Contract cleaning firms look after supermarkets, stations and hospital corridors, mostly at night, and can't find enough staff. They buy through equipment dealers, who also service their fleets. They need an autonomous floor scrubbing robot with its own docking station. In one pass it must pick up crumbs and wrappers, scrub hard floor and leave it dry enough to walk on. It must then charge, empty and refill itself unattended. Whatever needs daily rinsing must come off without tools. A touch at the front or a stop button must cut the drive.

The station connects to a G1/2 cold water tap, a 230 V, 10 A socket and a floor drain. Drinking water must be protected to EN 1717 against detergent. Sites are indoors, wet, at 5 to 40 °C.

The maker has sheet metal, machining, welding, coating and assembly shops. Its regular suppliers cover castings, forgings, plastics, rubber, extrusions, springs, composites and electronics.

| Target | Value |
|---|---|
| Volume | 2,000 sets a year |
| Scrubbing rate, straight run | at least 1,700 m²/h |
| Swept width | at least 750 mm |
| Clean / recovered water | at least 80 / 40 L |
| Supply | 24 V, as in the dealers' fleets |
| Run per charge | 3 h |
| Recharge | 2 h at most |
| Robot at work, over everything | 1,050 long, 950 wide, 1,250 mm high at most |
| Station | 600 wide, 600 from the wall, 1,200 mm high at most |
| Robot, dry | 190 kg at most |
| Full robot | climbs 6 %, crosses 10 mm sills |
| Factory cost, robot and station | 6,500 euros at most |

# The design

### What a full robot weighs and pulls

I budget 170 kg dry, 90 kg of clean water and 45 kg of dirty. The worst case is 305 kg, both tanks full. On 6 % it needs 305 × 9.81 × 0.06 = 180 N, plus about 90 N of rolling drag at 3 %: 270 N. At 1 m/s, 1,700 m²/h needs 472 mm of brush.

### Choices that set the layout

| Question | Taken | Weighed against it |
|---|---|---|
| Scrubbing | two 90 mm rollers turning against each other | two 290 mm discs cover the same width but lift no crumbs, so a separate sweeper would have to go ahead of them |
| Drive | two wheels aft, one castor at the nose | one driven nose wheel carries 39 % of the weight and needs a grip of 270/1,177 = 0.23; the rear pair needs 0.16, which matters on wet floor |
| Tanks | dirty above clean | side by side, the dirty tank's floor would lie below the station's tray, and the robot would need a drain pump |
| Emptying | open spout over a tray | a sealed coupling has to mate exactly, and grit spoils its seal |

These shares take the mass as centred at the robot's middle.

### Sweep, scrub, wipe

Two side brushes sweep 840 mm and feed the rollers, which carry 542 mm of bristle. The rollers throw solids over the low front wall of a bin behind them. The squeegee is 730 mm wide, so it overlaps the scrubbed strip by over 90 mm a side.

The roller deck hangs on four parallel links about 120 mm long. It rises 40 mm for travel. Its lift can lower it 15 mm as bristles wear, but the belt case stands only 11 mm off the floor, so the rollers must be changed before that. Both roller motors stand on the right, so a tube joins the upper links and keeps the deck level.

Two small castors stop the squeegee once its blades are bent by 3 mm. It swings 5° each way; the drive wheels leave room for no more. Its knobs sit in slots open to the rear, so it slips off when it catches on something.

### Torque and force, axis by axis

| Axis | Needs | Has |
|---|---|---|
| Each drive wheel | 270 N × 0.1 m / 2 = 13.5 N m | 18 N m rated, 40 peak |
| Each roller | half of an estimated 25 kg: 123 N × 0.4 × 0.045 m = 2.2 N m | 3.6 N m from 400 W through 18:36 teeth |
| Roller belt | 3.6 N m / 28.6 mm = 126 N | 420 N |
| Each side brush | drag to be tested | 2 N m, or 11 N at the tips |
| Deck lift | about 250 N (estimate) | 750 N, self-locking |
| Squeegee lift | under 100 N (estimate) | 750 N, self-locking |

A drive wheel carries up to 940 N, when the robot backs up and its castor has swung forward. That load acts 38 mm from the middle of a 6 mm bracket. It gives 36 N m on a section 119 mm wide at the axle: 51 MPa, against 235 MPa yield. A sideways skid at a grip of 0.4 adds 940 × 0.4 × 0.1 m = 38 N m, about 104 MPa in all; shocks from sills are still to be added.

### Water, and 16 kPa of suction

The clean tank holds about 88 L (0.284 m² × 0.319 m, less trapped air). The dirty tank holds about 44 L when its float shuts off the fan (0.45 × 0.39 × 0.25 m, and 0.3 × 0.26 × 0.06 m in its neck, less flutes, ribs and pipes).

The dirty tank stands under suction, so it gets 8 mm walls with flutes and a ribbed floor, whose creep at 40 °C is to be tested; the clean one needs only 5 mm. Suction on the lid, out to the middle of its gasket, is 0.266 × 0.226 m × 16 kPa = 960 N. It pulls the lid shut, so two magnets replace a latch, and ribs stiffen the lid's pan.

### Meeting the station

The robot backs up, and three couplings enter pockets in its tail with about 10 mm to spare round the charging and filling arms. The fill nozzle floats on rubber bobbins behind a 28 mm funnel, which catches the 12 mm spigot up to 8 mm off line.

Dirty water falls through a 12 mm bore at about 9 to 14 L/min (0.27 to 0.58 m of head, flow factor 0.6). The tray's pump moves 20 L/min. A type BA backflow preventer guards the mains. Water and charging bars stay dead until a coded switch finds its magnet on the robot.

### What each family is made of

| Pieces | Material | Process and what it asks |
|---|---|---|
| Plates, brackets, lugs, station frame | S235 | laser, bend, weld, powder coat or zinc; no tools to pay for |
| Posts | S235 | sawn bar, tapped |
| Deck, links, yoke | 304 | laser, bend, weld; always wet |
| Covers, trims, station skin | ABS | injection moulded, mostly 3 to 3.5 mm walls, drafted, with screw lugs moulded in |
| Charge head | PBT-GF30 V0 | moulded; flame-retardant behind 55 A contacts |
| Tanks | HDPE | rotationally moulded, round corners |
| Squeegee body | A380 | die-cast; chambers, groove and bosses in one shot |
| Shafts, housings, plugs | 303, 6061, acetal | turned |
| Blades, boots | NR, EPDM | die-cut; compression moulded |

Cost decides the tanks: blow moulds of this size are too dear at 2,000 a year. It also decides the drive. Bought hub motors bring brake and encoder with them and need no gearbox or axle of ours. One control board design serves robot and station.

### Power and cables

A 25.6 V, 80 Ah battery feeds an isolator, a 100 A fuse, a contactor and a fuse block through 16 mm² cable. Bumper edge and stop button drop the contactor; the wheel brakes close while the computer stays on. Looms climb ahead of and behind the clean tank. The suction hose rises at the tail.

### Building and servicing it

Weld the chassis, then add wheels and battery. Build the deck on a bench and hang it on its links, then fit the yoke. Shelf, clean tank, mid plate, dirty tank and top plate stack upward; covers, lid, squeegee, side brushes and bin come last.

Behind the left door, two knobs free the end door and the rollers pull out sideways. The bin slides out there too. Two more knobs free the squeegee. The side brushes pull off downward: two split pegs on each snap into its coupling, as screws would need a tool under a hub only 30 mm off the floor. At the motor's peak of 4 N m each peg carries 4 / 0.028 = 143 N, or 6 MPa on its 25 mm².

### Check against the brief

| Target | Verdict |
|---|---|
| 2,000 a year | not shown: the processes suit it, but the shops' hours per set are to be worked out |
| 1,700 m²/h | met: 0.542 m × 1.0 m/s = 1,950 |
| Swept 750 mm | met: 840 |
| 80 / 40 L | met: about 88 / 44 |
| 24 V | met |
| 3 h run | missed: 2,048 Wh allows 683 W on average, but rollers and fan alone are rated 1,150 W and need about 840 (2 × 400 × 2.2 / 3.6 + 350), and rolling drag takes another 90; with side brushes and electronics on top, the battery must grow beyond 930 × 3 = 2,790 Wh, to a size and weight still to be worked out; its bay is full on every side, so room must be found too |
| 2 h recharge | missed with the larger battery: 2,790 Wh takes 109 / 55 = 2.0 h before the final taper, so it needs a stronger charger, and contacts for over 60 A; whether the socket's 230 × 10 = 2,300 W suffices must be checked once the battery's size is known. The present one, at 80 Ah / 55 A = 1.5 h plus the taper, is to be tested |
| Robot size | met: 910 × 840 × 1,133 mm, with side brushes |
| Station size | met: under 530 wide, 539 from the wall, 1,065 high |
| 190 kg dry | to be weighed; estimate 170, plus at least 7 for the larger battery (19 kg × 2,790 / 2,048, less the present 19), which adds some 2 % to the full robot's loads |
| 6 % ramp | met with deck and squeegee lifted: 13.5 of 18 N m |
| 10 mm sill | missed from standstill: the castor needs about 810 N, the wheels give 800 N at peak; with a run-up, to be tested. A larger castor won't do, as the drive wheels fall short too: with the middle 260 mm and the sill 404 mm behind the castor, they need 305 × 9.81 × 260 / 404 × 0.0436 m = 84 N m and have 80. So the controller backs the robot off from a sill it has stopped at, and takes all sills at 0.5 m/s or more, where its 305 × 0.5² / 2 = 38 J exceed the 30 J that lift all of it by 10 mm |
| Tool-free rinsing | met for rollers, squeegee, bin, filter basket and side brushes; how firmly the brushes' pegs hold is to be tested. Missed for the dirty tank and the station's tray: they must be made to lift out, unless the buyer, still to be asked, takes rinsing in place |
| Stop on touch | circuit provided; stopping distance to be tested. From 1 m/s, 800 N of braking takes 305 / (2 × 800) = 0.19 m, and more on wet floor, where the wheels skid first, but the edge stands out only 15 mm: a safety-rated scanner must slow the robot before it touches anyone, which adds cost and needs a place still to be worked out |
| EN 1717 | met against detergent by the type BA preventer, if the site's tap has a stop valve and a strainer ahead of it; the rinse jet in the dirty tank faces floor water, category 5, which type BA doesn't cover: it needs an air gap, still to be worked out |
| Crumbs, wrappers, dry floor | not shown; pick-up and the water left behind are to be tested |
| Unattended service | couplings and circuits drawn; repeated docking to be tested |
| Wet sites, 5 to 40 °C | not shown; the drives' heat at 40 °C is to be worked out, sealing tested |
| Cost | not costed, which must be done before release; served by rotomoulded tanks, hub motors and the shared board, but burdened by the larger battery, its charger and the safety-rated scanner |

Weak spots, the last still open:
- The dirty tank is half the clean one. At 0.8 L/min it can fill in under an hour, so the robot docks to drain within a charge.
- The side brushes don't lift.
- The battery comes out only after the squeegee's yoke.
- The drain's bore stands 2 mm inside the tray's rim, so the robot may open its valve only once the dock switch has closed. That switch can close 2 mm early (8 mm reach, 6 mm gap), so the tray must reach further under the spout.
### Spills, and what holds up release

The tray holds only about 0.2 L above its level switch. A failed pump could spill before the valve shuts; this needs a test. At 14 L/min that room lasts 0.9 s, so the tray needs an overflow past the pump to the floor drain. With water 10 mm deep over its edge, that edge must be 0.000233 / (1.84 × 0.01^1.5) = 0.127 m long, nearly the tray's width; its form, and a way down through the full station, are still to be worked out.

The model that follows has neither this nor the larger battery, its charger and contacts, and the safety-rated scanner and air gap named in the table above, nor the longer tray. All hold up its release, as does the buyer's answer on rinsing in place; scanner and overflow also hold up trials among people.

design.py (build123d, millimetres) builds the pieces and their assembly, and ends with product, the parts list, where each made piece names the folder of its shop programs. Its other words: bodies: what moves as one, the first standing still; joins: how the copies of a body hold; joints: a tree, each at 0 in the pose drawn; stops: copies that meet at the end of a range; loops: pins that close a linkage; couples: gears, screws, belts and cables; rolls: how it runs on the floor; springs: their two ends; cables: drawn only; order: each copy with the way it comes from, and how far; show: about six seconds of the product at work; along: threaded on before the wire is fixed; carries: the load of its use; yearly: how many are made in a year; spec: the ratings, loads, sizes and flows of such a product; drives: what moves each axis. Part 1 of 6:

FILE: design.py
"""Autonomous floor scrubber with its docking station. The robot drives toward -y; +x is its left."""

import functools
import math

from build123d import *


# ---------------------------------------------------------------- skin of the robot
WALL, SEAM, DRAFT = 3.5, 1.5, 0.02  # covers' wall, gap between two covers, usual taper
RAKE, LID_RAKE = 0.155, 0.115  # rise toward the rear of the shoulder line and of the lid's crease
# Rows: height, nose, tail, and half width at the front corners, amidships and at the rear corners. The skin has a crease where a row stands twice.
SKIRT = ((45, -391, 396, 285, 332, 286), (110, -393, 405, 287, 336, 293), (175, -392, 412, 286, 338, 300), *2 * [(212, -391, 411, 285, 337, 299)], (275, -381, 393, 279, 330, 283))
BODY = ((288, -375, 480, 267, 316, 309), *2 * [(327, -381, 480, 273, 322, 314)], (450, -375, 480, 265, 314, 306), (600, -368, 480, 256, 297, 290), (750, -360, 480, 247, 277, 270), (880, -353, 480, 239, 261, 254), (1075, -340, 480, 224, 243, 236))
WING = ((280, -366, 500, 250, 309, 304), (450, -362, 500, 248, 313, 309), (600, -357, 500, 245, 311, 307), (880, -343, 500, 233, 299, 295), (1080, -329, 500, 217, 281, 279))
BACK = ((255, -380, 390, 272, 326, 281), (325, -380, 403, 272, 323, 295), (465, -370, 394, 262, 314, 286), (590, -360, 382, 250, 304, 281), (670, -360, 368, 245, 298, 277), (730, -350, 348, 240, 294, 273), (820, -350, 325, 235, 290, 272), (940, -345, 311, 230, 284, 270), (1075, -340, 305, 225, 274, 264))
COLLAR = ((1008, -348, 306, 233, 286, 270), (1030, -343, 300, 225, 278, 266), (1036, -335, 294, 215, 272, 261))
STRIP = ((1019, -348, 306, 231, 287, 270), (1028, -347.7, 302, 227, 284, 266), (1032, -341, 296, 221, 277, 260))
LID_PAN = ((1022, -308, 258, 192, 250, 238), (1048, -314, 260, 197, 254, 243), (1066, -324, 264, 204, 262, 252))
LID_TOP = ((1066, -324, 264, 204, 262, 252), (1071, -322, 263, 202, 260, 250), (1093, -260, 258, 170, 200, 172), (1101, -170, 254, 112, 128, 104), (1104, -90, 250, 58, 66, 56))
SHOULDER, LID_FLOOR, LID_CAP = 1007, 1042, LID_TOP[-1][0]  # heights over the origin
SLOT_TOP, SKIRT_LOW, DOOR_LOW, DOOR_TOP, SHELL_TOP, TAIL_TOP = 297, 76, 56, 263, 712, 240
SEAM_LOW, SEAM_HIGH = (-298, SLOT_TOP), (-273, 961)  # (y, z) of the front cover's seam
DOOR_SEAM, DOOR_GAP, TAIL_X, STRIP_END = -214, 3.5, 150, -211
TAIL_LOW = 130  # the rear skirt's edge, under which the lifted squeegee's knobs swing
BUMPER_Z, BUMPER_R, BUMPER_OUT, BUMPER_END = 101, 21, 15, -230
BROW = ((-212, 966), (-193, 955, 14), (-166, 876, 34), (166, 876, 34), (193, 955, 14), (212, 966))  # (x, z)
BEZEL_Z, BEZEL_W, BEZEL_H, BEZEL_Y = 756, 166, 47, -361
DOWN_CAMERA_Z, DOWN_CAMERA_W, DOWN_CAMERA_H = 711, 80, 20
RECESS = ((-391, 787), (-339, 690), (-399, 522))  # (y, z) of the floor of the front recess
WING_EDGE, WING_BEVEL = ((276, 1050, 12), (288, 985, 60), (70, SLOT_TOP, 18)), (10, 1.5)  # (y, z); the bevel's width and depth
SCOOP = ((-400, 930), (-60, 270), (-13, 928), (143, 798))  # (y, z): crease start, foot of the wing, window's two ends
SCOOP_X, SCOOP_RAMP, WINDOW_RAMP, CREASE_RAMP = 297, 1.8, 0.27, 0.7
GRILLE, GRILLE_D, GRILLE_PITCH = (209, 897), 62, 6.5
SHELL_EDGE = ((118, 250), (124, 290), (177, 423), (230, 549), (268, 660), (276, 730))  # (y, z) where the rear shell meets the trim
TRIM_IN, TRIM_SEATS, TRIM_SCREWS = 10, (274, 274, 250), ((116, 357), (191, 545), (250, 669))
CONSOLE_Y, RECEIVER = 196, (-45, 150)

STOP_Y, KEY_Y = 29, -39

# ---------------------------------------------------------------- frame
pairs = lambda *points: [(s * x, y) for x, y in points for s in (1, -1)]  # each place on the left, then on the right
BASE, SHELF, MID, TOP = (227, 233), (308, 313), (654, 659), (935, 940)  # under and upper faces of the four plates
POST_D, NOSE_POST, WAIST_TOP = 22, (39, -268, -248), 294
WAIST, WAIST_FOOT, WAIST_HOLES = ((42, -264), (110, -215), (212, 108)), (40, 310), ((15, 70), (15, 280))  # foot and holes: out of and along the long facet
WAIST_POSTS, NOSE_POST_SCREWS = pairs((140, -45), (214, 150), (250, 282)), pairs((20, -258))
LOWER_POSTS, UPPER_POSTS = pairs((220, -253), (226, 254)), pairs((174, -217), (174, 221))  # they stand 6 off the tanks, which their foam sleeves steady
POST_SLEEVE = (40, 200)
LUG_W, LUG_T, LUG_TIP = 22, 3.5, 10
SKIRT_LUGS, SKIRT_FOOT_LUGS, TAIL_LUGS = [(0, -358), *pairs((110, -350))], pairs((165, -338)), pairs((120, 370))
FRONT_LOW_LUGS, FRONT_TOP_LUGS, BROW_LUGS = pairs((130, -338)), pairs((203, -256)), pairs((90, -316))
SIDE_LOW_LUGS, SIDE_TOP_LUGS = [(262, -160), (288, 30)], [(224, -190), (250, 176)]
SHELL_LOW_LUGS, SHELL_TOP_LUGS, CONSOLE_LUGS = pairs((150, 362)), pairs((185, 312)), pairs((125, 272), (205, 238))
COLLAR_WELLS, LID_SCREWS = pairs((135, -255), (205, 140)), pairs((120, -225), (190, 0), (170, 190))
HINGE_X, HINGE_Y, HINGE_UP, HINGE_SCREW, LID_OPEN = 60, 268, 7, (13, -26), 90
LID_RIBS, LID_MAGNETS, LID_REEL = (-72, -24, 24, 72), pairs((60, -270)), (195, -120, 90)
LID_CABLE, LOOM, REAR_LOOM, CHARGE_HOLE = (0, 235), (-182, -299), (-150, 314), (-62, 310)

# ---------------------------------------------------------------- running gear
WHEEL_D, WHEEL_W, WHEEL_X, WHEEL_Y = 200, 55, 220, 188  # WHEEL_X: the bracket's outer face
CASTER_Y, CASTER_D, CASTER_H, TRAIL = -290, 125, 155, 30
CASTER_BOLTS = pairs((40, CASTER_Y - 30), (40, CASTER_Y + 30))
BRUSH_X, BRUSH_Y, BRUSH_R, TUFTS = 234, -312, 186, 10
NOSE_X, NOSE_Y, NOSE_FLOOR, COUPLING_Z = (128, 134), (-325, -225), (78, 84), (58, 74)  # web and floor of the nose brackets
BRUSH_MOTOR_SCREWS, BRUSH_PEGS = [(16, 0), (-16, 0), (0, 16), (0, -16)], pairs((14, 0))
DOOR_HINGE, DOOR_OPEN, DOOR_CATCH, CATCH_X = (296, -197), 79, (70, 210), 314
DOOR_REELS, DOOR_EYE = [(302, 125, 90), (-302, 125, 90)], (325, 125, 212)  # the doors' check cords

# ---------------------------------------------------------------- scrub deck
ROLLER_D, ROLLER_L, ROLLER_Y = 90, 550, (-112, -17)
ROLLER_Z = ROLLER_D / 2
DECK_X, DECK_T, HOOD = 277, 4, (-165, 83, 106)  # side plates; front, rear and top of the hood
DECK_OUT = DECK_X + DECK_T
SMALL_PULLEY, LARGE_PULLEY, BELT_PITCH, BELT_W, BELT_X = 18, 36, 5, 9, -294
MOTOR_Z, MOTOR_D, MOTOR_L = ROLLER_Z + 101.5, 76, 132
MOTOR_SCREWS = pairs((20, -20), (20, 20))
HOUSING_SCREWS = [(24 * math.cos(math.radians(a)), 24 * math.sin(math.radians(a))) for a in (30, 150, 270)]
HOUSING_L, FLANGE_T, CROSS_PIN_X = 36, 4, -237
SEAL_T, INNER_BEARING, IDLER_BEARING, DECK_LOW = 6, 21, 11, 11  # shaft seals 16 x 28 x 6; where the bearings behind them begin; the belt case's floor
GUARD_X, GUARD_SCREWS = -304.5, [(y, z) for y in (-171, 42) for z in (70, 140)]
END_DOOR_SCREWS, SPLASH_Y, SPLASH_Z = [(-140, 113), (10, 113)], (-134, -64, 6), 28
LINK_FRONT, LINK_REAR, LINK_Z, DECK_LIFT, DECK_DROP = -298, -180, (110, 160), 40, 15
LINK_L = math.hypot(LINK_REAR - LINK_FRONT, DECK_LIFT / 2)
LINK_TILT = math.degrees(math.atan2(DECK_LIFT / 2, LINK_REAR - LINK_FRONT))
LINK_T, BUSH_FLANGE, LINK_SHOULDER = 4, 0.7, 6
LINK_PLAY = (LINK_SHOULDER - LINK_T - BUSH_FLANGE) / 2  # to either side on the shoulder screws, for the welded widths
LINK_X = NOSE_X[1] + LINK_PLAY + BUSH_FLANGE  # the links' inner faces
CROSS_D, CROSS_WALL, CROSS_AT, VENT_D = 16, 2, 92, 3  # the tube that is welded between the upper links, and its distance from their front pivots
DECK_EYE, DECK_REACH, EYE_W = (10, -64, 119), 175, 30  # the actuator's lower eye, its length, and the room for an eye
SPLASH = (-86, 86, 7, 38, 3)
BIN, BIN_SEAT, BIN_GRIP = (31, 80, 18, 94), 16, 325  # front, rear, floor and rim; under its runners; the end of its grip
SPRAY_X, SPRAY_Z, SPRAY_R, SPRAY_D, SPRAY_TOP, JETS = 240, 56, 25, 10, 120, range(-175, 176, 50)

# ---------------------------------------------------------------- squeegee
SQUEEGEE_X, SQUEEGEE_LOW, SQUEEGEE_TOP, BLADE_T, BLADE_H = 365, 20, 54, 3, 50
FRONT_ARC, MIDDLE_ARC, REAR_ARC = (358, 800), (379, 700), (398, 640)  # y at the middle and radius of each blade's seat
MIDDLE_X, STRAP_Z, STRAP_T, STRAP_X, NOTCH_X = 240, 38, 1.5, (-325, -195, -65, 65, 195, 325), range(-210, 211, 70)
STUB, KNOBS, GUIDE_WHEELS = (0, 378), pairs((105, 380)), pairs((346, 288))
YOKE_PIVOT, YOKE_FLOOR, SWING_PLATE = (136, 84), (61, 65), (56.5, 60.5)
YOKE_PLAY = 0.5  # between each bush and its wheel bracket; the rest of the shoulder is left for the brackets to spread under load
SWING_Y, SWING_GUIDE, SWING = 152, 305, 5  # the wheels leave room for no more swing
SPRING_X, SPRING_Y, SPRING_Z = 135, (142, 262), 71
YOKE_EYE, YOKE_REACH, YOKE_LIFT, YOKE_DROP = (-72, 322, 80), 166, 30, 8
SUPPORTS, SUPPORT_D, SUPPORT_TRAIL, SUPPORT_TOP, SUPPORT_UP = pairs((123, 312)), 30, 11, 48, 4  # the castors that carry the squeegee once it has sunk by SUPPORT_UP
BLADE_RAKE, BLADE_TIP, STRAP_BOSS = SUPPORT_UP / (SUPPORTS[0][1] + SUPPORT_TRAIL - YOKE_PIVOT[0]), 267, 7  # the blades' edges rise from y = BLADE_TIP as the yoke then falls, so all are bent by 3

# ---------------------------------------------------------------- tanks and units
CLEAN_WALL, DIRTY_WALL, PAD_T, FOAM_T, PAD_R = 5, 8, 6, 9, 4  # the dirty tank stands under 16 kPa of suction
GASKET, GASKET_GAP, GASKET_OUT = (16, 14), 10, 13  # the lid seal's width and height, its room, and its middle's distance from the tank's mouth
NECK_SEAL_T, NECK_SEAL = 20, ((176, -180, 135, 56), (154, -158, 113, 34))  # half width, front, rear and corner radius of its two edges
CLEAN_PLAN, CLEAN_Z = ((150, -315), (263, -170), (263, 190), (165, 295)), (SHELF[1] + PAD_T, MID[0] - PAD_T)
DIRTY, DIRTY_Z, NECK = (233, -200, 204), (MID[1], TOP[0] - PAD_T), (160, -160, 120)
FLUTE, FLUTES = (26, 22), ((-108, 0, 108), (-62, 66), (-5, 108))  # half width and depth; places on the dirty tank's front, sides and rear
FLOOR_RIBS, FLOOR_RIB_Y, FLOOR_RIB_R, FLOOR_FALL, EDGE_R = (-112, 0, 112), (-118, 100), 28, 1 / 60, 12  # its floor falls toward the drain
MOUTH, MOUTH_R, NECK_TOP = (120, -120, 80), 30, LID_FLOOR - GASKET_GAP
FAN, INLET, RINSE = (-90, 735, 50), (80, 1000, 44), (0, 1015, 16.5)  # x, z and size of the dirty tank's rear ports; inlet and rinse nozzle are in its neck, over the water
DRAIN, DRAIN_Y, DRAIN_Z, DUMP_Z = (82, 162, 32), 322, 631, 480  # the outlet in its floor; its pipe runs aft in a channel of the clean tank's roof, and down to the two valves
INLET_Y, FLOAT_Y, FAN_SPIGOT, EXHAUST = 230, 70, 42, (806, 44, 334)  # the exhaust's height, size and end
BALL_AT, BALL_D, BALL_Z, SEAT_D, SEAT_Z = (-80, 5), 50, 943, 36, 1004  # the float ball rises against the fan's intake, which looks down
CAGE_WINDOWS, CAGE_WINDOW_W = range(80, 281, 50), 18  # angles from +x, and width, of the windows in the ball's cage
LEVEL, OUTLET, FILLER = (-100, 350, 20), (-200, 200, 20), (20, 238, 50)  # the clean tank's level sensor is in its front (x, z); its outlet in its floor and its filler in its roof (x, y)
FILLER_D, FILLER_KNEE, FILLER_L, OVERFLOW = 43, 700, 150, (322, 675)  # the filler leans aft at 45 degrees from its knee; the overflow hose's y and z
OVERFLOW_D, OVERFLOW_BORE, OVERFLOW_FALL, OVERFLOW_X = 16, 12, -85, -24  # the x where that hose falls beside the contact block, and the x of its own spout
BATTERY, HANGER_X, HANGER_T = (170, 105, 295, 114, 304), 140, 5
BATTERY_SCREWS, HANGER_SCREWS = pairs((HANGER_X, 150), (HANGER_X, 230)), pairs((HANGER_X, 78), (HANGER_X, 322))
SCANNERS = [(0, -338), *pairs((258, 166)), (0, 360)]  # the last one looks aft through the tail's slot
SCANNER_SCREWS = [(x + u, y) for x, y in SCANNERS for u in (-20, 20)]
BRACKET_T, PANEL_Y, PANEL_SCREWS, CAMERA_Y, CAMERA_FOOT_SCREWS = 4, -208, pairs((110, -228)), -322, pairs((55, -304))
BOARD, BOARD_HOLES, BOARD_AT = (120, 80, 1.6), pairs((55, -35), (55, 35)), (-70, 725)
PLUGS = [(x, y) for y in (-31, 31) for x in range(-40, 41, 16)]  # the board's sockets, J1 to J12
BEZEL_SCREWS, CAMERA_SCREWS = pairs((45, BEZEL_Z + 31)), pairs((45, BEZEL_Z), (25, DOWN_CAMERA_Z))
SIDE_CAMERA, SIDE_CAMERA_X, SIDE_CAMERA_TILT, SIDE_OPENING = (73, 875), 247, 40, (70, -26, -7)
SIDE_BRACKET_SCREWS = pairs((226, SIDE_CAMERA[0] - 25), (226, SIDE_CAMERA[0] + 25))
DOCK_Z, SPOUT_Z, SCREEN_Z = (370, 588, 888), 410, 994  # drain, charge and fill couplings
SPIGOT_D, LIP_D = 12, 11.4  # the robot's fill spigot, and the free bore of the station's lip seal that grips it
DOCKED = 484  # the y of the station's front when the robot has backed up to it
DOCK_POCKETS = ((386, 176, 84, 378), (DOCK_Z[1], 156, 116, 360), (DOCK_Z[2], 174, 92, 296))  # z, width, height and floor of the rooms for the couplings
# Bought boxes on two ears: length between the ears, width, height; then each one's middle and turn on its plate.
WHEEL_DRIVE, ROLLER_DRIVE, CONTACTOR, FUSE, PUMP = (130, 90, 32), (90, 60, 32), (50, 50, 56), (64, 26, 28), (84, 46, 52)
COMPUTER, CONVERTER, SMALL_DRIVE, DRAIN_VALVE, FUSE_BLOCK, REEL = (150, 120, 50), (70, 60, 30), (90, 70, 25), (70, 50, 120), (70, 40, 30), (40, 26, 26)
SAFETY_RELAY, ISOLATOR, RELEASE, STRAINER = (70, 24, 66), (56, 56, 52), (56, 30, 30), (44, 36, 26)
ON_BASE = {"Wheel drive": (WHEEL_DRIVE, [(-85, 35, 0)]), "Roller drive": (ROLLER_DRIVE, [(-55, -155, 90), (25, -160, 90)]), "Contactor": (CONTACTOR, [(115, 25, 0)]),
           "Main fuse": (FUSE, [(40, 25, 90)]), "Fuse block": (FUSE_BLOCK, [(100, -85, 90)]), "Water pump": (PUMP, [(166, 322, 180), (-166, 322, 0)])}
ON_PANEL = {"Computer": (COMPUTER, [(-55, 855, 0)]), "Converter": (CONVERTER, [(100, 855, 90)]), "Small motor drive": (SMALL_DRIVE, [(80, 735, 0)]), "Safety relay": (SAFETY_RELAY, [(90, 787, 0)])}
UNDER_BASE = {"Isolator": (ISOLATOR, [(262, 12, 90)]), "Brake release": (RELEASE, [(262, -100, 90)]), "Strainer": (STRAINER, [(-220, 296, 0)])}  # behind the doors
VALVE_Y, EAR = 337, 8
VALVE_SCREWS, FAN_SCREWS = pairs((DRAIN_VALVE[0] / 2 + EAR, VALVE_Y)), [(FAN[0] + u, DIRTY[2] + 65) for u in (-72, 72)]
FILLER_SCREWS, RINSE_HOLES, FEED_HOLE = [(FILLER[0] + u, FILLER[1]) for u in (-33, 33)], [(-42, 224), (FILLER[0], 226)], (-220, 292)
CONTACT_SCREWS, FILL_SCREWS, SCREEN_SCREWS = pairs((35, 340)), pairs((25, 256)), pairs((70, 276))
HOSE_HOLES, CABLE_HOLES, BROW_HOLE = [*pairs((101.5, -180)), (-60, -55)], [*pairs((189, 84)), (75, 78), (RECEIVER[0], 366)], (0, -277)
RADIO_AT = (70, -212, 0)
SMALL_WAY, LARGE_WAY = 22, 28  # holes that take a grommet

# ---------------------------------------------------------------- station; its own y runs back from its front
STATION = Pos(655, 405, 0)
STATION_PLAN = ((40, 0), (115, 2), (192, 36), (250, 110), (264, 172), (250, 262), (190, 310), (60, 310))
ST_BASE, ST_SEAM, ST_SPLIT = (47, 84), 512, 170
ST_RIM, ST_RIM_H, ST_RAKE, ST_CAP = 961, 21, 0.15, 1013
ST_STEP, ST_RIM_R = (144, 8), 24  # where the rim's seam steps down, and how far; the round of the rim's ends
ST_PLATES = ((91, 96), (509, 514), (919, 924))
ST_PANEL_Y, ST_OPENING, ST_SILL = 12, 105, 208
ST_FRONT = (ST_PANEL_Y + WALL, ST_PANEL_Y + WALL + 4)  # the frame's front plate
ST_UPPER_LUGS, ST_UNDER_LUGS = pairs((128, 46), (214, 124)), pairs((186, 88), (232, 156))
ST_FEET = pairs((158, 66), (196, 232))
ST_BASE_SCREWS = pairs((24, 99), (24, 149))
ANCHOR_WEB, ANCHOR_Y, ANCHOR_W, ANCHOR_TIP, ANCHOR_Z, ANCHOR_PLAY = 45, 124, 120, 106, 36, 8  # the floor brackets, their screws' height, and what their slots allow up and down
ST_RIM_WELLS, ST_NECK_WELLS = [*pairs((180, 152)), (0, 248)], pairs((105, 84), (105, 208))
STANDOFF_X, STANDOFF_Z, ST_BAR_Y = 200, (422, 894), (258, 264)
HATCH, GRIP, GRIP_X, LOCK, FINGER_SLOT = (66, 250, 620, 847), (86, 236, 639, 709), 212, (132, 675), (134, 212, 701, 716)
ST_STOP_Y, ST_DRAIN, ST_RELIEF, BEACON_Z, WATER_INLET = 130, (184, 118), (184, 174), 71, (110, 550)
BOOTS = ((166, 100), (172, 134), (172, 108))  # width and height, from the lowest up
COUPLING_SCREWS = [[(x, 403) for x in (-40, 40)], *([(x, z + s * h) for x in (-35, 35) for s in (-1, 1)] for z, h in ((DOCK_Z[1], 56), (DOCK_Z[2], 43)))]
CONTACT_Z, CONTACT_Y, BAR_SCREWS, BAR, BAR_BEVEL = (568, 609), -120, pairs((30, 0)), (94, 19, 6, 7), 1.5
DOCK_SWITCH, DOCK_MAGNET_H = (36, 10, 2), 12  # the face that the coded switch and its magnet share, and the magnet's height
LUG_X, STUD_COLLAR = 13, 4  # the bars' cable lugs
ST_TANK, ST_CHARGER, ST_PUMP, ST_LARGE_AT, ST_SMALL_AT = (168, 210, 250), (168, 210, 170), (110, 60, 60), (-45, 150, 90), (130, 165, 90)
PANEL_GATES = ((0, 320), (0, 725))
ST_BOARD_AT, ST_HOSE_HOLE, EARTH = (0, 760), (85, 45), (-180, 200)
NOZZLE_SCREWS, BOBBIN, NOZZLE_WAY = pairs((28, DOCK_Z[2] - 16), (28, DOCK_Z[2] + 16)), 10, 40  # the nozzle floats on four rubber bobbins
TRAY_OUTLET, TRAY_SWITCH, TRAY_WALL, TRAY_DRAFT = (0, 360, 20), (35, 378, 16), 2.8, 0.011  # x, z and size
RADIO, DOSING_PUMP, DOSING_FOOT, ST_MIDDLE_AT, G_HALF, G_THREE_QUARTERS = (60, 40, 24), (60, 50, 56), 4, (0, 100, 0), 20.955, 26.441


# ================================================================ sketches and features
PLANES = {"x": Plane.YZ, "y": Plane.XZ, "z": Plane.XY}  # sketches are in (y, z), (x, z) and (x, y)
WAYS = {"x": Vector(1, 0, 0), "y": Vector(0, 1, 0), "z": Vector(0, 0, 1)}
FAR = 1500


def outline(*points):
    """A closed sketch through points; a third number rounds that corner."""
    runs = []
    for k, p in enumerate(points):
        here, before, after = (Vector(*q[:2]) for q in (p, points[k - 1], points[(k + 1) % len(points)]))
        a, b = (before - here).normalized(), (after - here).normalized()
        if len(p) > 2 and p[2] > 0:
            half = math.radians(a.get_angle(b)) / 2
            leg = p[2] / math.tan(half)
            runs.append((here + a * leg, here + (a + b).normalized() * (p[2] / math.sin(half) - p[2]), here + b * leg))
        else:
            runs.append((here,))
    edges = []
    for k, run in enumerate(runs):
        if len(run) == 3:
            edges.append(Edge.make_three_point_arc(*run))
        if (run[-1] - runs[(k + 1) % len(runs)][0]).length > 1e-6:
            edges.append(Edge.make_line(run[-1], runs[(k + 1) % len(runs)][0]))
    return Face(Wire(edges))


def both_sides(*half):
    """The right half's corners, and their mirror images."""
    return (*half, *((-p[0], *p[1:]) for p in half[::-1] if p[0]))


def rect(u0, u1, v0, v1, r=0):
    return outline((u0, v0, r), (u1, v0, r), (u1, v1, r), (u0, v1, r))


def tile(u, v, w, h, r=0):
    return rect(u - w / 2, u + w / 2, v - h / 2, v + h / 2, r)


def disc(u, v, d):
    return Face(Wire([Edge.make_circle(d / 2, Plane((u, v, 0)))]))


def slot(p, q, w):
    p, q = Vector(*p), Vector(*q)
    a = (q - p).normalized() * (w / 2)
    n = Vector(-a.Y, a.X)
    return Face(Wire([Edge.make_line(p - n, q - n), Edge.make_three_point_arc(q - n, q + a, q + n), Edge.make_line(q + n, p + n), Edge.make_three_point_arc(p + n, p - a, p - n)]))


def half_slot(v0, v1, r):
    """The half of a slot along v that lies on its right."""
    k = r / math.sqrt(2)
    return Face(Wire([Edge.make_three_point_arc((0, v0 - r), (k, v0 - k), (r, v0)), Edge.make_line((r, v0), (r, v1)), Edge.make_three_point_arc((r, v1), (k, v1 + k), (0, v1 + r)), Edge.make_line((0, v1 + r), (0, v0 - r))]))


def hexagon(flats):
    return outline(*((flats / math.sqrt(3) * math.cos(k * math.pi / 3), flats / math.sqrt(3) * math.sin(k * math.pi / 3)) for k in range(6)))


def shifted(points, gaps, closed=True):
    """The corners of a polygon whose edges have each moved to their right by a gap."""
    p = [Vector(*q[:2]) for q in points]
    ways = [(p[(k + 1) % len(p)] - p[k]).normalized() for k in range(len(p) - (not closed))]
    lines = [(Vector(w.Y, -w.X), g) for w, g in zip(ways, gaps if isinstance(gaps, (list, tuple)) else [gaps] * len(ways))]
    out = []
    for k, q in enumerate(p):
        (m, g), (n, h) = (lines[k - 1], lines[k]) if closed else (lines[max(k - 1, 0)], lines[min(k, len(lines) - 1)])
        det = m.X * n.Y - m.Y * n.X
        move = Vector(g * n.Y - h * m.Y, m.X * h - n.X * g) / det if abs(det) > 1e-9 else m * g
        out.append((q.X + move.X, q.Y + move.Y))
    return out


def folded(points, t, r):
    """The section of a sheet t thick that is folded along a middle line, with inside radius r."""
    turns = [0, *((b[0] - a[0]) * (c[1] - b[1]) - (b[1] - a[1]) * (c[0] - b[0]) for a, b, c in zip(points, points[1:], points[2:])), 0]
    right, left = ([(*p, (r + t * (turn * s > 0)) * bool(turn)) for p, turn in zip(shifted(points, s * t / 2, False), turns)] for s in (1, -1))
    return outline(*right, *left[::-1])


def laid(axis, at, sketch):
    return sketch.moved(Location(WAYS[axis] * at) * PLANES[axis].location)


def prism(axis, a, b, sketch):
    return Solid.extrude(laid(axis, a, sketch), WAYS[axis] * (b - a))


def taper(axis, *levels):
    """A drafted body through (place on the axis, sketch) levels."""
    return Solid.make_loft([laid(axis, at, sketch).outer_wire() for at, sketch in levels], ruled=True)


def block(x0, x1, y0, y1, z0, z1):
    return prism("z", z0, z1, rect(x0, x1, y0, y1))


def spun(axis, profile, at=(0, 0)):
    """A body of revolution from (radius, place on the axis) corners."""
    centre = PLANES[axis].from_local_coords(at)
    plane = Plane(centre, x_dir=PLANES[axis].x_dir, z_dir=PLANES[axis].x_dir.cross(WAYS[axis]))
    return Solid.revolve(outline(*profile).moved(plane.location), 360, Axis(centre, WAYS[axis]))


def pad(axis, a, b, *sketches, mode=Mode.ADD):
    extrude([laid(axis, a, s) for s in sketches], amount=abs(b - a), dir=WAYS[axis] * math.copysign(1, b - a), mode=mode)


def pocket(axis, a, b, *sketches):
    pad(axis, a, b, *sketches, mode=Mode.SUBTRACT)


def trim(axis, sketch):
    pad(axis, -FAR, FAR, sketch, mode=Mode.INTERSECT)


def holes(axis, a, b, d, places):
    pocket(axis, a, b, *(disc(*p, d) for p in places))


def remove(*bodies):
    for body in bodies:
        add(body, mode=Mode.SUBTRACT)


def hollow(room, *kept):
    """Takes the room out of a body, but leaves its lugs, bosses and cups standing."""
    remove(less(room, *kept) if kept else room)


def common(a, b):
    found = a.intersect(b)
    return Part(list(found.solids()))


def less(a, *others):
    return Part(list(a.cut(*others).solids()))


def joined(a, *others):
    return Part(list(a.fuse(*others).solids()))


def above(z, rake=0.0):
    """All that lies over a plane of height z at y = 0 which rises toward +y."""
    return prism("x", -FAR, FAR, outline((-FAR, z - rake * FAR), (FAR, z + rake * FAR), (FAR, 2 * FAR), (-FAR, 2 * FAR)))


def below(z, rake=0.0):
    return prism("x", -FAR, FAR, outline((-FAR, z - rake * FAR), (FAR, z + rake * FAR), (FAR, -FAR), (-FAR, -FAR)))


def raked(z, rake, y=0, x=0):
    """A place on such a plane, square to it."""
    return Pos(x, y, z + rake * y) * Rot(math.degrees(math.atan(rake)), 0, 0)


def ring(half, z, rake=0.0, inset=0.0):
    """A fair closed curve inside a symmetric polygon, of which half is the right side from front to rear."""
    corners = shifted([(0, half[0][1]), *half, (0, half[-1][1])], -inset, False)
    knots = [0] * 4 + [k + 0.5 for k in range(1, len(half) - 1)] + [len(half)] * 4
    return Wire([Edge.make_bspline([Vector(s * x, y, z + rake * y) for x, y in corners[::s]], knots, 3) for s in (1, -1)])


def plan(nose, tail, front, middle, rear):
    """The right half of the polygon that holds one of the robot's level sections."""
    k = min((tail - nose) / 700, 1)
    return ((0.36 * front, nose), (0.72 * front, nose + 27 * k), (front - 8 * k, nose + 72 * k), (front + 0.35 * (middle - front), nose + 150 * k), (middle - 3, nose + 0.4 * min(tail - nose, 760)),
            (middle + 2, nose + 0.6 * min(tail - nose, 760)), (rear + 0.75 * (middle - rear), tail - 180 * k), (rear, tail - 75 * k), (0.62 * rear, tail - 12 * k), (0.22 * rear, tail))


def even(rows):
    """Rows at even steps, on curves that pass through the given ones and never overshoot them."""
    rates = [[(v - u) / (b[0] - a[0]) for u, v in zip(a, b)] for a, b in zip(rows, rows[1:])]
    slopes = [rates[0], *([2 * p * q / (p + q) if p * q > 0 else 0 for p, q in zip(a, b)] for a, b in zip(rates, rates[1:])), rates[-1]]
    out, steps = [], len(rows) + 2
    for i in range(steps + 1):
        z = rows[0][0] + (rows[-1][0] - rows[0][0]) * i / steps
        k = max(j for j, row in enumerate(rows[:-1]) if row[0] <= z)
        h = rows[k + 1][0] - rows[k][0]
        t = (z - rows[k][0]) / h
        out.append([(1 + 2 * t) * (1 - t) ** 2 * a + t * (1 - t) ** 2 * h * p + t * t * (3 - 2 * t) * b + t * t * (t - 1) * h * q for a, b, p, q in zip(rows[k], rows[k + 1], slopes[k], slopes[k + 1])])
    return out


@functools.cache
def hull(rows, inset=0.0, rake=0.0, ruled=False):
    """The smooth body through rows, or the one that lies inset within it."""
    for k in range(1, len(rows)):
        if rows[k] == rows[k - 1]:
            lower, upper = (hull(run, inset, rake, len(run) == 2).faces().sort_by(Axis.Z) for run in (rows[:k], rows[k:]))
            return Solid(Shell([*lower[:-1], *upper[1:]]))
    return Solid.make_loft([ring(plan(*row[1:]), row[0], rake, inset) for row in (rows if ruled else even(rows))], ruled)


def lugs(axis, way, places, seat, side, slotted=True, flat=2.2):
    """Ribbed lugs that run from screw places along an axis into the wall. Two runners lie on the upper (1) or under side (-1) of a plate's face."""
    half, reach, slope = LUG_W / 2, 90, 0.0095
    span = lambda u, w, z0, z1: tile(u, side * (z0 + z1) / 2, w, z1 - z0)
    web = taper("x", *((at, span(0, LUG_W + 2 * DRAFT * at, slope * (reach - at) + 0.05, LUG_T + slope * at)) for at in (-LUG_TIP, reach)))
    ribs = [taper("x", (1 - LUG_TIP, span(s * (half - 2), 1.2, 2, 3.8)), (reach, span(s * (half - 1), 3.2, 1, 7.5))) for s in (1, -1)]
    vee = lambda u, w: outline((u - w / 2, 0), (u + w / 2, 0), (u + w / 2 + 0.5, side * 2), (u - w / 2 - 0.5, side * 2))
    runners = [taper("x", (1 - LUG_TIP, vee(s * 4.1, flat)), (reach, vee(s * 4.1, flat + 2.2))) for s in (1, -1)]
    lug = joined(web, *ribs, *runners)
    if slotted:
        lug = less(lug, prism("z", -20, 20, outline((-30, -3.1), (2.7, -2.65, 2.6), (2.7, 2.65, 2.6), (-30, 3.1))))
    return [lug.moved(Pos(x, y, seat) * Rot(0, 0, {"x": 90 - 90 * way, "y": 90 * way}[axis])) for x, y in places]


def cone(axis, at, a, b, d, slope=DRAFT):
    """A drafted pin, d across at a, that grows toward b."""
    return spun(axis, ((0, a), (d / 2, a), (d / 2 + slope * abs(b - a), b), (0, b)), at)


# ================================================================ covers of the robot
# Each ..._form(inset) is a cover's outer body; the room inside it is the same body, a wall further in.
def behind_seam(gap):
    lean = (SEAM_HIGH[0] - SEAM_LOW[0]) / (SEAM_HIGH[1] - SEAM_LOW[1])
    return prism("x", -FAR, FAR, outline(*((SEAM_LOW[0] + gap + lean * (z - SEAM_LOW[1]), z) for z in (0, FAR)), (FAR, FAR), (FAR, 0)))


def slot_floor():
    """All over the skirts' upper edge, which falls a little toward the rear."""
    return above(234, -0.03)


def make_front_skirt():
    with BuildPart() as part:
        add(common(hull(SKIRT), block(-400, 400, -450, DOOR_SEAM - DOOR_GAP, SKIRT_LOW, 270)))
        remove(slot_floor())
        hollow(hull(SKIRT, WALL), *lugs("y", -1, SKIRT_LUGS, BASE[0], -1), *lugs("y", -1, SKIRT_FOOT_LUGS, NOSE_FLOOR[1], 1))
        holes("y", -450, -380, 8, [(0, BUMPER_Z + 8)])  # the bumper's lead
    return part.part


def make_bumper():
    with BuildPart() as part:
        turns = [math.radians(a) for a in (-90, -62, -30, 0, 30, 62, 90)]
        add(Solid.make_loft([ring(plan(*SKIRT[1][1:]), BUMPER_Z + BUMPER_R * math.sin(t), 0, 2 - (BUMPER_OUT + 2) * math.cos(t) ** 0.6) for t in turns]))
        trim("x", rect(-450, BUMPER_END, BUMPER_Z - BUMPER_R - 1, BUMPER_Z + BUMPER_R + 1, BUMPER_R))
        remove(hull(SKIRT, -0.05))
    return part.part


def door_edge():
    return outline((DOOR_SEAM, 240), (103, 231, 42), (119, DOOR_TOP), (450, DOOR_TOP), (450, 122), (286, 122, 20), (252, DOOR_LOW + 7, 12), (DOOR_SEAM + 16, DOOR_LOW), (DOOR_SEAM, SKIRT_LOW - 5))


@functools.cache
def make_left_door(drilled=True):
    x, y = DOOR_HINGE
    ears = [prism("z", z, z + 4, outline((x - 8, y - 8, 7), (x + 50, y - 10), (x + 50, y + 14), (x - 8, y + 8, 7))) for z in (NOSE_FLOOR[1] + 0.5, BASE[0] - 4.5)]
    u, v, w = DOOR_EYE
    ears.append(prism("z", w, w + 4, outline((u - 6, v - 7, 5), (u + 25, v - 9), (u + 25, v + 9), (u - 6, v + 7, 5))))  # for the check cord
    cup = spun("x", ((7.55, CATCH_X), (9.5, CATCH_X), (9.9, 345), (6.3, 345), (6.7, CATCH_X + 3), (7.55, CATCH_X + 3)), DOOR_CATCH)  # for the magnet
    with BuildPart() as part:
        add(common(hull(SKIRT), prism("x", TAIL_X + SEAM, 400, door_edge())))
        hollow(hull(SKIRT, WALL), *ears, cup)
        if drilled:
            holes("z", 80, BASE[0], 8.2, [DOOR_HINGE])
            holes("z", w, w + 4, 3, [(u, v)])
    return part.part


def make_right_door():
    with BuildPart() as part:
        add(mirror(make_left_door(), Plane.YZ, mode=Mode.PRIVATE))
    return part.part


def make_rear_skirt():
    with BuildPart() as part:
        add(common(hull(SKIRT), block(-TAIL_X, TAIL_X, 330, 450, TAIL_LOW, TAIL_TOP)))
        hollow(hull(SKIRT, WALL), *lugs("y", 1, TAIL_LUGS, BASE[0], -1))
        holes("y", 380, 450, 16, [RECEIVER])
    return part.part


@functools.cache
def front_form(inset):
    grow = 1.2 * inset
    sides = taper("y", *((y, outline(*both_sides((low + grow, bottom - grow, 20 + grow), (high + grow, 752 + grow, 8 + grow)))) for y, low, high, bottom in ((-325, 70, 60, 650), (-390, 128, 100, 586))))
    floor = shifted(RECESS, -inset, False)
    return less(hull(BODY, inset), common(sides, prism("x", -150, 150, outline(floor[0], (*floor[1], 6 + inset), floor[2], (-420, 650)))))


def brow_gap(gap):
    corners = ((*p, q[2] + gap * (1 if q[1] < TOP[0] else -1) if len(q) > 2 else 0) for p, q in zip(shifted(BROW, gap, False), BROW))
    return prism("y", -450, -200, outline(*corners, (BROW[-1][0], 1100), (BROW[0][0], 1100)))


def make_front_cover():
    with BuildPart() as part:
        add(common(front_form(0), block(-400, 400, -450, -250, SLOT_TOP, 1000)))
        remove(behind_seam(-SEAM / 2), above(SHOULDER - 3, RAKE), brow_gap(1))
        hollow(front_form(WALL), *lugs("y", -1, FRONT_LOW_LUGS, SHELF[0], -1), *lugs("y", -1, FRONT_TOP_LUGS, TOP[1], 1))
        add([common(lug, behind_seam(-4)) for lug in lugs("y", -1, FRONT_TOP_LUGS, TOP[1], 1)])
        pocket("y", -400, -320, tile(0, BEZEL_Z, BEZEL_W + 2, BEZEL_H + 2, 21), tile(0, DOWN_CAMERA_Z, DOWN_CAMERA_W + 1.6, DOWN_CAMERA_H + 1.6, 9))
        holes("y", -400, -320, 3, [(6.5 * (i - 7), 633 + 6.4 * j) for i in range(15) for j in range(6)])  # air inlet
    return part.part


def under_brow():
    return less(below(SHOULDER + 1, RAKE), brow_gap(0))


def make_brow_band():
    with BuildPart() as part:
        add(common(hull(BODY), block(-400, 400, -450, STRIP_END, 850, 1000)))
        remove(above(STRIP[0][0] - 0.5, RAKE), under_brow())
        hollow(hull(BODY, WALL), *lugs("y", -1, BROW_LUGS, TOP[1], 1))
    return part.part


def scoop(inset):
    """The hollow ahead of the side window: ramps up to the crease, the window and the wing."""
    crease, foot, top, tip = SCOOP
    ramps = (0, 0, SCOOP_RAMP, WINDOW_RAMP, CREASE_RAMP)
    return taper("x", *((x, outline(*shifted((crease, (crease[0], foot[1]), foot, tip, top), [r * (x - SCOOP_X) + inset * math.hypot(1, r) for r in ramps]))) for x in (225, 335)))


@functools.cache
def side_form(inset):
    room = block(150, 400, -330, 330, 292, 1070)
    return joined(common(hull(BODY, inset), room), less(common(hull(WING, inset), block(228, 330, -320, 320, 294, 1068)), scoop(inset)))


def side_edge():
    low, high = ((y + SEAM / 2, z) for y, z in (SEAM_LOW, SEAM_HIGH))
    return outline(low, *WING_EDGE[::-1], (high[0], SHOULDER + RAKE * high[0]))


def wing_bevel():
    """It runs down the wing's rear edge, and fades out at the wing's knee and over the crease."""
    (width, depth), out, steps = WING_BEVEL, WAYS["x"], 12
    top, foot = (Vector(0, *p[:2]) for p in WING_EDGE[1:])
    run = (foot - top) * (top.Z - BODY[1][0]) / (top.Z - foot.Z)
    skin = lambda p: max((point for point, normal in side_form(0).find_intersection_points(Axis(p, out))), key=lambda point: point.X)
    sections = []
    for k in range(steps + 1):
        at, lift = top + run * (k / steps), out * (depth + 0.2) * (k in (0, steps))
        crease, edge = skin(at + run.normalized().cross(out) * width) + lift, skin(at) - out * depth + lift
        way = (edge - crease) * 0.6
        sections.append(Wire.make_polygon([crease - way, edge + way, edge + way + out * 8, crease - way + out * 8]))
    return Solid.make_loft(sections, True)


def window_plane():
    """The slanted wall that carries the left side window: x runs down along it, z out of it."""
    top, tip = (Vector(SCOOP_X, *p) for p in SCOOP[2:])
    along = (tip - top).normalized()
    flat = Vector(0, along.Z, -along.Y)
    return Plane(top, x_dir=along, z_dir=flat + Vector(WINDOW_RAMP, 0, 0))


@functools.cache
def make_left_side_cover(drilled=True):
    with BuildPart() as part:
        add(common(side_form(0), prism("x", 160, 390, side_edge())))
        hollow(side_form(WALL), *lugs("x", 1, SIDE_LOW_LUGS, SHELF[0], -1, False), *lugs("x", 1, SIDE_TOP_LUGS, TOP[1], 1, False))
        lines = (slot((-4, 929.5), (120, 946), 1.6), slot((146, 806), (178, 890), 1.6), slot((227, 1008), (255, 968), 13))  # the pod's creases, and the dent in the wing's tip
        remove(less(Part([prism("x", 260, 330, line) for line in lines]), hull(WING, 1)))
        grid = [(GRILLE_PITCH * (i + j % 2 / 2), GRILLE_PITCH * 0.866 * j) for i in range(-6, 7) for j in range(-6, 7)]
        holes("x", 260, 330, 4, [(GRILLE[0] + u, GRILLE[1] + v) for u, v in grid if math.hypot(u, v) < GRILLE_D / 2 - 1])
        remove(camera_hole(), wing_bevel())
        if drilled:
            holes("z", SHELF[0] - 5, SHELF[0], 6, SIDE_LOW_LUGS)
            holes("z", TOP[1], TOP[1] + 5, 6, SIDE_TOP_LUGS)
    return part.part


def camera_hole(*section):
    """The side camera's opening, square to the window."""
    length, y0, y1 = SIDE_OPENING
    return prism("x", -length / 2, length / 2, outline(*section) if section else rect(y0, y1, -WALL - 0.5, 0.5)).moved(window_plane().location * Pos(100, 0, 0))


def camera_wedges():
    """The halves of that opening which the core and the cavity fill."""
    length, y0, y1 = SIDE_OPENING
    return [camera_hole((y0, -WALL), (y1, 0), (y1, out), (y0, out)) for out in (-WALL - 0.5, 0.5)]


def make_right_side_cover():
    with BuildPart() as part:
        add(mirror(make_left_side_cover(), Plane.YZ, mode=Mode.PRIVATE))
    return part.part


def make_side_window():
    with BuildPart() as part:
        pad("z", -1, 1, outline((6, -5.5), (100, 2, 500), (197, 4), (142, -30, 60), (30, -34, 25)))
    return part.part


def trim_cups(inset):
    return [cone("x", p, seat + inset, 330 + 2 * inset, 17.5 - 2 * inset) for p, seat in zip(TRIM_SCREWS, TRIM_SEATS)]


@functools.cache
def make_left_trim():
    with BuildPart() as part:
        rear = [(y + 14, z) for y, z in SHELL_EDGE[1:-1]]
        add(common(hull(BACK, TRIM_IN), prism("x", 200, 400, outline((52, SLOT_TOP + 2), (143, SLOT_TOP + 2), *rear[1:], (286, 708), (188, 708)))))
        hollow(hull(BACK, TRIM_IN + 3), *trim_cups(0))
        remove(*trim_cups(3))
        holes("x", 240, 300, 5.5, TRIM_SCREWS)
    return part.part


def make_right_trim():
    with BuildPart() as part:
        add(mirror(make_left_trim(), Plane.YZ, mode=Mode.PRIVATE))
    return part.part


def ahead_of_shell():
    return prism("x", -FAR, FAR, outline((-FAR, SHELL_EDGE[0][1]), SHELL_EDGE[0], *((*p, 300) for p in SHELL_EDGE[1:-1]), SHELL_EDGE[-1], (-FAR, SHELL_EDGE[-1][1])))


@functools.cache
def back_form(inset):
    """The robot's back, with the pockets that take the station's three couplings."""
    steps = lambda floor: ((floor - inset, inset), (floor + 60, inset + 3))
    return less(hull(BACK, inset), *(taper("y", *((y, tile(0, z, w + 2 * g, h + 2 * g, 20 + g)) for y, g in steps(floor))) for z, w, h, floor in DOCK_POCKETS))


def make_rear_shell():
    with BuildPart() as part:
        add(common(back_form(0), block(-400, 400, 100, 450, DOOR_TOP + 2, SHELL_TOP)))
        remove(ahead_of_shell())
        hollow(back_form(WALL), *lugs("y", 1, SHELL_LOW_LUGS, SHELF[0], -1), *lugs("y", 1, SHELL_TOP_LUGS, MID[1], 1))
        pocket("y", 330, 450, tile(0, DOCK_Z[1], 106, 70, 8), slot((OVERFLOW_X, SPOUT_Z), (0, SPOUT_Z), 24), rect(-66, 28, DUMP_Z - 27, DUMP_Z + 27, 14))  # contacts, the two spouts and dump valve
        pocket("y", 330, 450, rect(20 - TAIL_X, TAIL_X - 20, 240, SLOT_TOP, 12))  # the rear scanner's slot
    return part.part


def make_console():
    with BuildPart() as part:
        add(common(back_form(0), block(-400, 400, CONSOLE_Y, 450, SHELL_TOP + SEAM, 1070)))
        remove(above(SHOULDER, RAKE))
        hollow(back_form(WALL), *lugs("y", 1, CONSOLE_LUGS, TOP[1], 1))
        pocket("y", 280, 450, tile(0, SCREEN_Z, 162, 92, 6), disc(0, DOCK_Z[2], 20), slot((FILLER[0], 780), (FILLER[0], 802), 60))  # screen, fill port and hand filler
        pocket("y", 280, 450, disc(FAN[0], EXHAUST[0], EXHAUST[1] + 2), *(slot((-150, z), (-60, z), 6) for z in range(730, 770, 12)))  # the fan's exhaust pipe, and its motor's cooling air
    return part.part


def wells(places, seat, inset, d=30):
    """Drafted cups that reach down to a plate, for screws from above."""
    return [cone("z", p, seat + inset, 1200, d - 2 * inset) for p in places]


@functools.cache
def collar_form(inset):
    rows = ((COLLAR[0][0] - 0.3 * inset, *COLLAR[0][1:]), (COLLAR[1][0] - 0.4 * inset, *COLLAR[1][1:]), (COLLAR[2][0] - inset, *COLLAR[2][1:]))
    return hull(rows, 0.9 * inset, RAKE, True)


def strip_room():
    return common(block(-400, 400, -450, STRIP_END + 1, 900, 1100), below(STRIP[-1][0], RAKE))


def hinge_screws(leaf, height):
    """The screws of the hinges' fixed (0) or moving (1) leaves, at a height over the collar."""
    return [raked(COLLAR[-1][0], RAKE, HINGE_Y) * Pos(s * HINGE_X + u, HINGE_SCREW[leaf], height) for s in (1, -1) for u in (-18, 18)]


def make_collar(drilled=True):
    with BuildPart() as part:
        add(collar_form(0))
        remove(strip_room(), collar_form(WALL))
        add([less(cup, above(COLLAR[-1][0] - 1, RAKE)) for cup in wells(COLLAR_WELLS, TOP[1], 0)])
        remove(Part(wells(COLLAR_WELLS, TOP[1], WALL)))
        holes("z", 900, 1000, 6.6, COLLAR_WELLS)
        pocket("z", 960, 1100, rect(-NECK[0] - 3, NECK[0] + 3, NECK[1] - 3, NECK[2] + 3, 43), disc(*LID_CABLE, 14), disc(*LID_REEL[:2], 14))  # the tank's neck, the lid's cables and its check cord
        if drilled:
            with Locations(hinge_screws(0, 1)):
                Hole(2.25, 6)
    return part.part


@functools.cache
def strip_form(inset):
    return hull(((1010, *STRIP[0][1:]), *STRIP[:-1], (STRIP[-1][0] + 1, *STRIP[-1][1:])), inset, RAKE, True)


def make_light_strip():
    with BuildPart() as part:
        add(common(strip_form(0), block(-400, 400, -450, STRIP_END, 900, 1100)))
        remove(below(STRIP[0][0], RAKE), above(STRIP[-1][0], RAKE), strip_form(4))
    return part.part

@functools.cache
def pan_form(inset):
    rows = (*LID_PAN, (1075, *LID_PAN[-1][1:]))
    return less(hull(rows, 1.15 * inset, LID_RAKE, True), below(LID_FLOOR + inset, RAKE))


def lid_seat(y):
    """The level face where a boss of the lid's top meets a cup of its pan."""
    return round(LID_TOP[0][0] + LID_RAKE * y) + 2


def pan_cups(inset):
    return [cone("z", (x, y), lid_seat(y) - inset, 950, 17 - 2 * inset) for x, y in LID_SCREWS]


def pan_rib(x):
    """The ribs carry the suction on the part of the floor that shuts the tank."""
    section = lambda z, h: outline((x - 1.1, z), (x + 1.1, z), (x + 1.1 - DRAFT * h, z + h), (x - 1.1 + DRAFT * h, z + h))
    return taper("y", *((y, section(LID_FLOOR + 2 + RAKE * y, h)) for y, h in ((-190, 2), (-130, 21), (90, 21), (150, 2))))


def make_lid_pan(drilled=True):
    with BuildPart() as part:
        add(less(pan_form(0), above(LID_TOP[0][0] - 0.3, LID_RAKE)))
        remove(pan_form(3))
        add([less(cup, below(LID_FLOOR + 1, RAKE)) for cup in pan_cups(0)] + [pan_rib(x) for x in LID_RIBS])
        remove(Part(pan_cups(2.8)))
        holes("z", 1000, 1120, 4.6, LID_SCREWS)
        holes("z", 1000, 1120, 12, [LID_CABLE])  # the stop button's cable
        holes("z", 1000, 1040, 6, [LID_REEL[:2]])  # the check cord
        if drilled:
            with Locations(hinge_screws(1, 10)):
                Hole(2.25, 6)
    return part.part


@functools.cache
def lid_form(inset):
    """The facet round the lid and its flat crown; the inner body lies lower as well as further in."""
    low = (1050, *LID_TOP[0][1:])
    rows = (low, *((z - inset * min(k, 2) / 2, *rest) for k, (z, *rest) in enumerate(LID_TOP)))
    return Solid.make_loft([ring(plan(*row[1:]), row[0], LID_RAKE, inset * f) for row, f in zip(rows, (1, 1, 1, 0.8, 0.6, 0.5))], True)


def make_lid_top():
    with BuildPart() as part:
        add(less(lid_form(0), below(LID_TOP[0][0] + 0.3, LID_RAKE)))
        hollow(lid_form(WALL), *(less(cone("z", (x, y), lid_seat(y), 1150, 8, 0.01), cone("z", (x, y), lid_seat(y) + 30, lid_seat(y) - 1, 2.8, 0.009)) for x, y in LID_SCREWS))  # bosses
        holes("z", 1050, 1150, 23, [(0, STOP_Y + 0.2)])  # IEC 60947 22 mm panel hole
        holes("z", 1050, 1150, 17, [(0, KEY_Y + 0.2)])
    return part.part


# ================================================================ covers of the station
@functools.cache
def tower(inset, z0=70, z1=1030):
    return Solid.extrude(Face(ring(STATION_PLAN, z0, 0, inset)), Vector(0, 0, z1 - z0))


@functools.cache
def tower_front_form(inset):
    """The tower with the raised, bevelled frame round its opening."""
    frame = lambda out: rect(-ST_OPENING - out, ST_OPENING + out, ST_SILL - 1.2 * out, 1200, 26 + out)
    bead = taper("y", (-4 + inset, frame(19 - 0.4 * inset)), (44 + inset, frame(66 - 0.4 * inset)))
    bevel = taper("y", (-6, frame(12 + 1.15 * inset)), (ST_PANEL_Y + 3, frame(-2 + 1.15 * inset)))
    return less(joined(tower(inset), common(bead, below(1025))), bevel)


def hatch_outline(gap):
    """It is highest at the shells' split, so that both draw out of their moulds."""
    y0, y1, z0, z1 = HATCH
    edge = lambda z, way: [(y + out * gap, z + way * (gap - 0.012 * abs(y - ST_SPLIT)), (44 + gap) * abs(out)) for y, out in ((y0, -1), (ST_SPLIT, 0), (y1, 1))]
    return outline(*edge(z0, -1), *edge(z1, 1)[::-1])


def behind_panel():
    """Where the frame's bevel ends on the dark panel."""
    return block(-ST_OPENING - 8, ST_OPENING + 8, ST_PANEL_Y - 0.3, 60, ST_SILL - 9, 1100)


def tower_front(z0, z1, tier):
    add(common(tower_front_form(0), block(-300, 300, -20, ST_SPLIT - SEAM / 2, z0, z1)))
    hollow(tower_front_form(WALL), *lugs("y", -1, ST_UPPER_LUGS, ST_PLATES[tier][1], 1, flat=1.2), *lugs("y", -1, ST_UNDER_LUGS, ST_PLATES[tier + 1][0], -1, flat=1.2))
    remove(behind_panel())


def make_station_lower_shell():
    with BuildPart() as part:
        tower_front(ST_BASE[1], ST_SEAM - SEAM / 2, 0)
    return part.part


def over_seam(gap):
    """All over the seam between the front shells and the rim."""
    (half, drop), z = ST_STEP, ST_RIM - ST_RIM_H - gap
    step = taper("y", *((y, outline(*both_sides((half - drop + gap, z - drop + ST_RAKE * y), (half + gap + 2, z + 2 + ST_RAKE * y)))) for y in (-30, 62)))
    return joined(above(z, ST_RAKE), step)


def tower_wing(side):
    tower_front(ST_SEAM + SEAM / 2, 1000, 1)
    remove(over_seam(0.5), block(0, -side * 400, -50, 400, 400, 1100))


def make_station_left_shell():
    with BuildPart() as part:
        tower_wing(1)
        pocket("x", 150, 300, hatch_outline(1.2))
    return part.part


def make_station_right_shell():
    with BuildPart() as part:
        tower_wing(-1)
    return part.part


def standoff_places():
    return [(s * STANDOFF_X, z) for z in STANDOFF_Z for s in (1, -1)]


def make_station_rear_shell():
    with BuildPart() as part:
        add(common(tower(0), block(-300, 300, ST_SPLIT + SEAM / 2, 330, ST_BASE[1], 1020)))
        remove(above(ST_RIM - ST_RIM_H - 0.5, ST_RAKE))
        hollow(tower(WALL), *(cone("y", p, ST_BAR_Y[1], 330, 31) for p in standoff_places()))
        remove(Part([cone("y", p, ST_BAR_Y[1] + WALL, 335, 24) for p in standoff_places()]))
        holes("y", 250, 280, 9, standoff_places())
        pocket("x", 150, 300, hatch_outline(1.2))
        pocket("y", 290, 330, tile(-110, 560, 36, 28, 3), disc(*WATER_INLET, 32), *(slot((-80, z), (80, z), 6) for z in (*range(620, 680, 14), *range(840, 900, 14))))  # mains, water and vents
    return part.part


@functools.cache
def hatch_form(inset):
    y0, y1, z0, z1 = GRIP
    return less(tower(inset), taper("x", *((x, rect(y0 - g, y1 + g, z0 - g, z1 + g, 22 + g)) for x, g in ((GRIP_X - inset, inset - 2), (280, inset + 1)))))


def finger_slot():
    """The fingers reach up behind the skin through it."""
    y0, y1, z0, z1 = FINGER_SLOT
    return taper("x", *((x, rect(y0 + g, y1 - g, z0 + g, z1 - g, 3 - g)) for x, g in ((GRIP_X - 8, 0), (GRIP_X + 30, 2))))
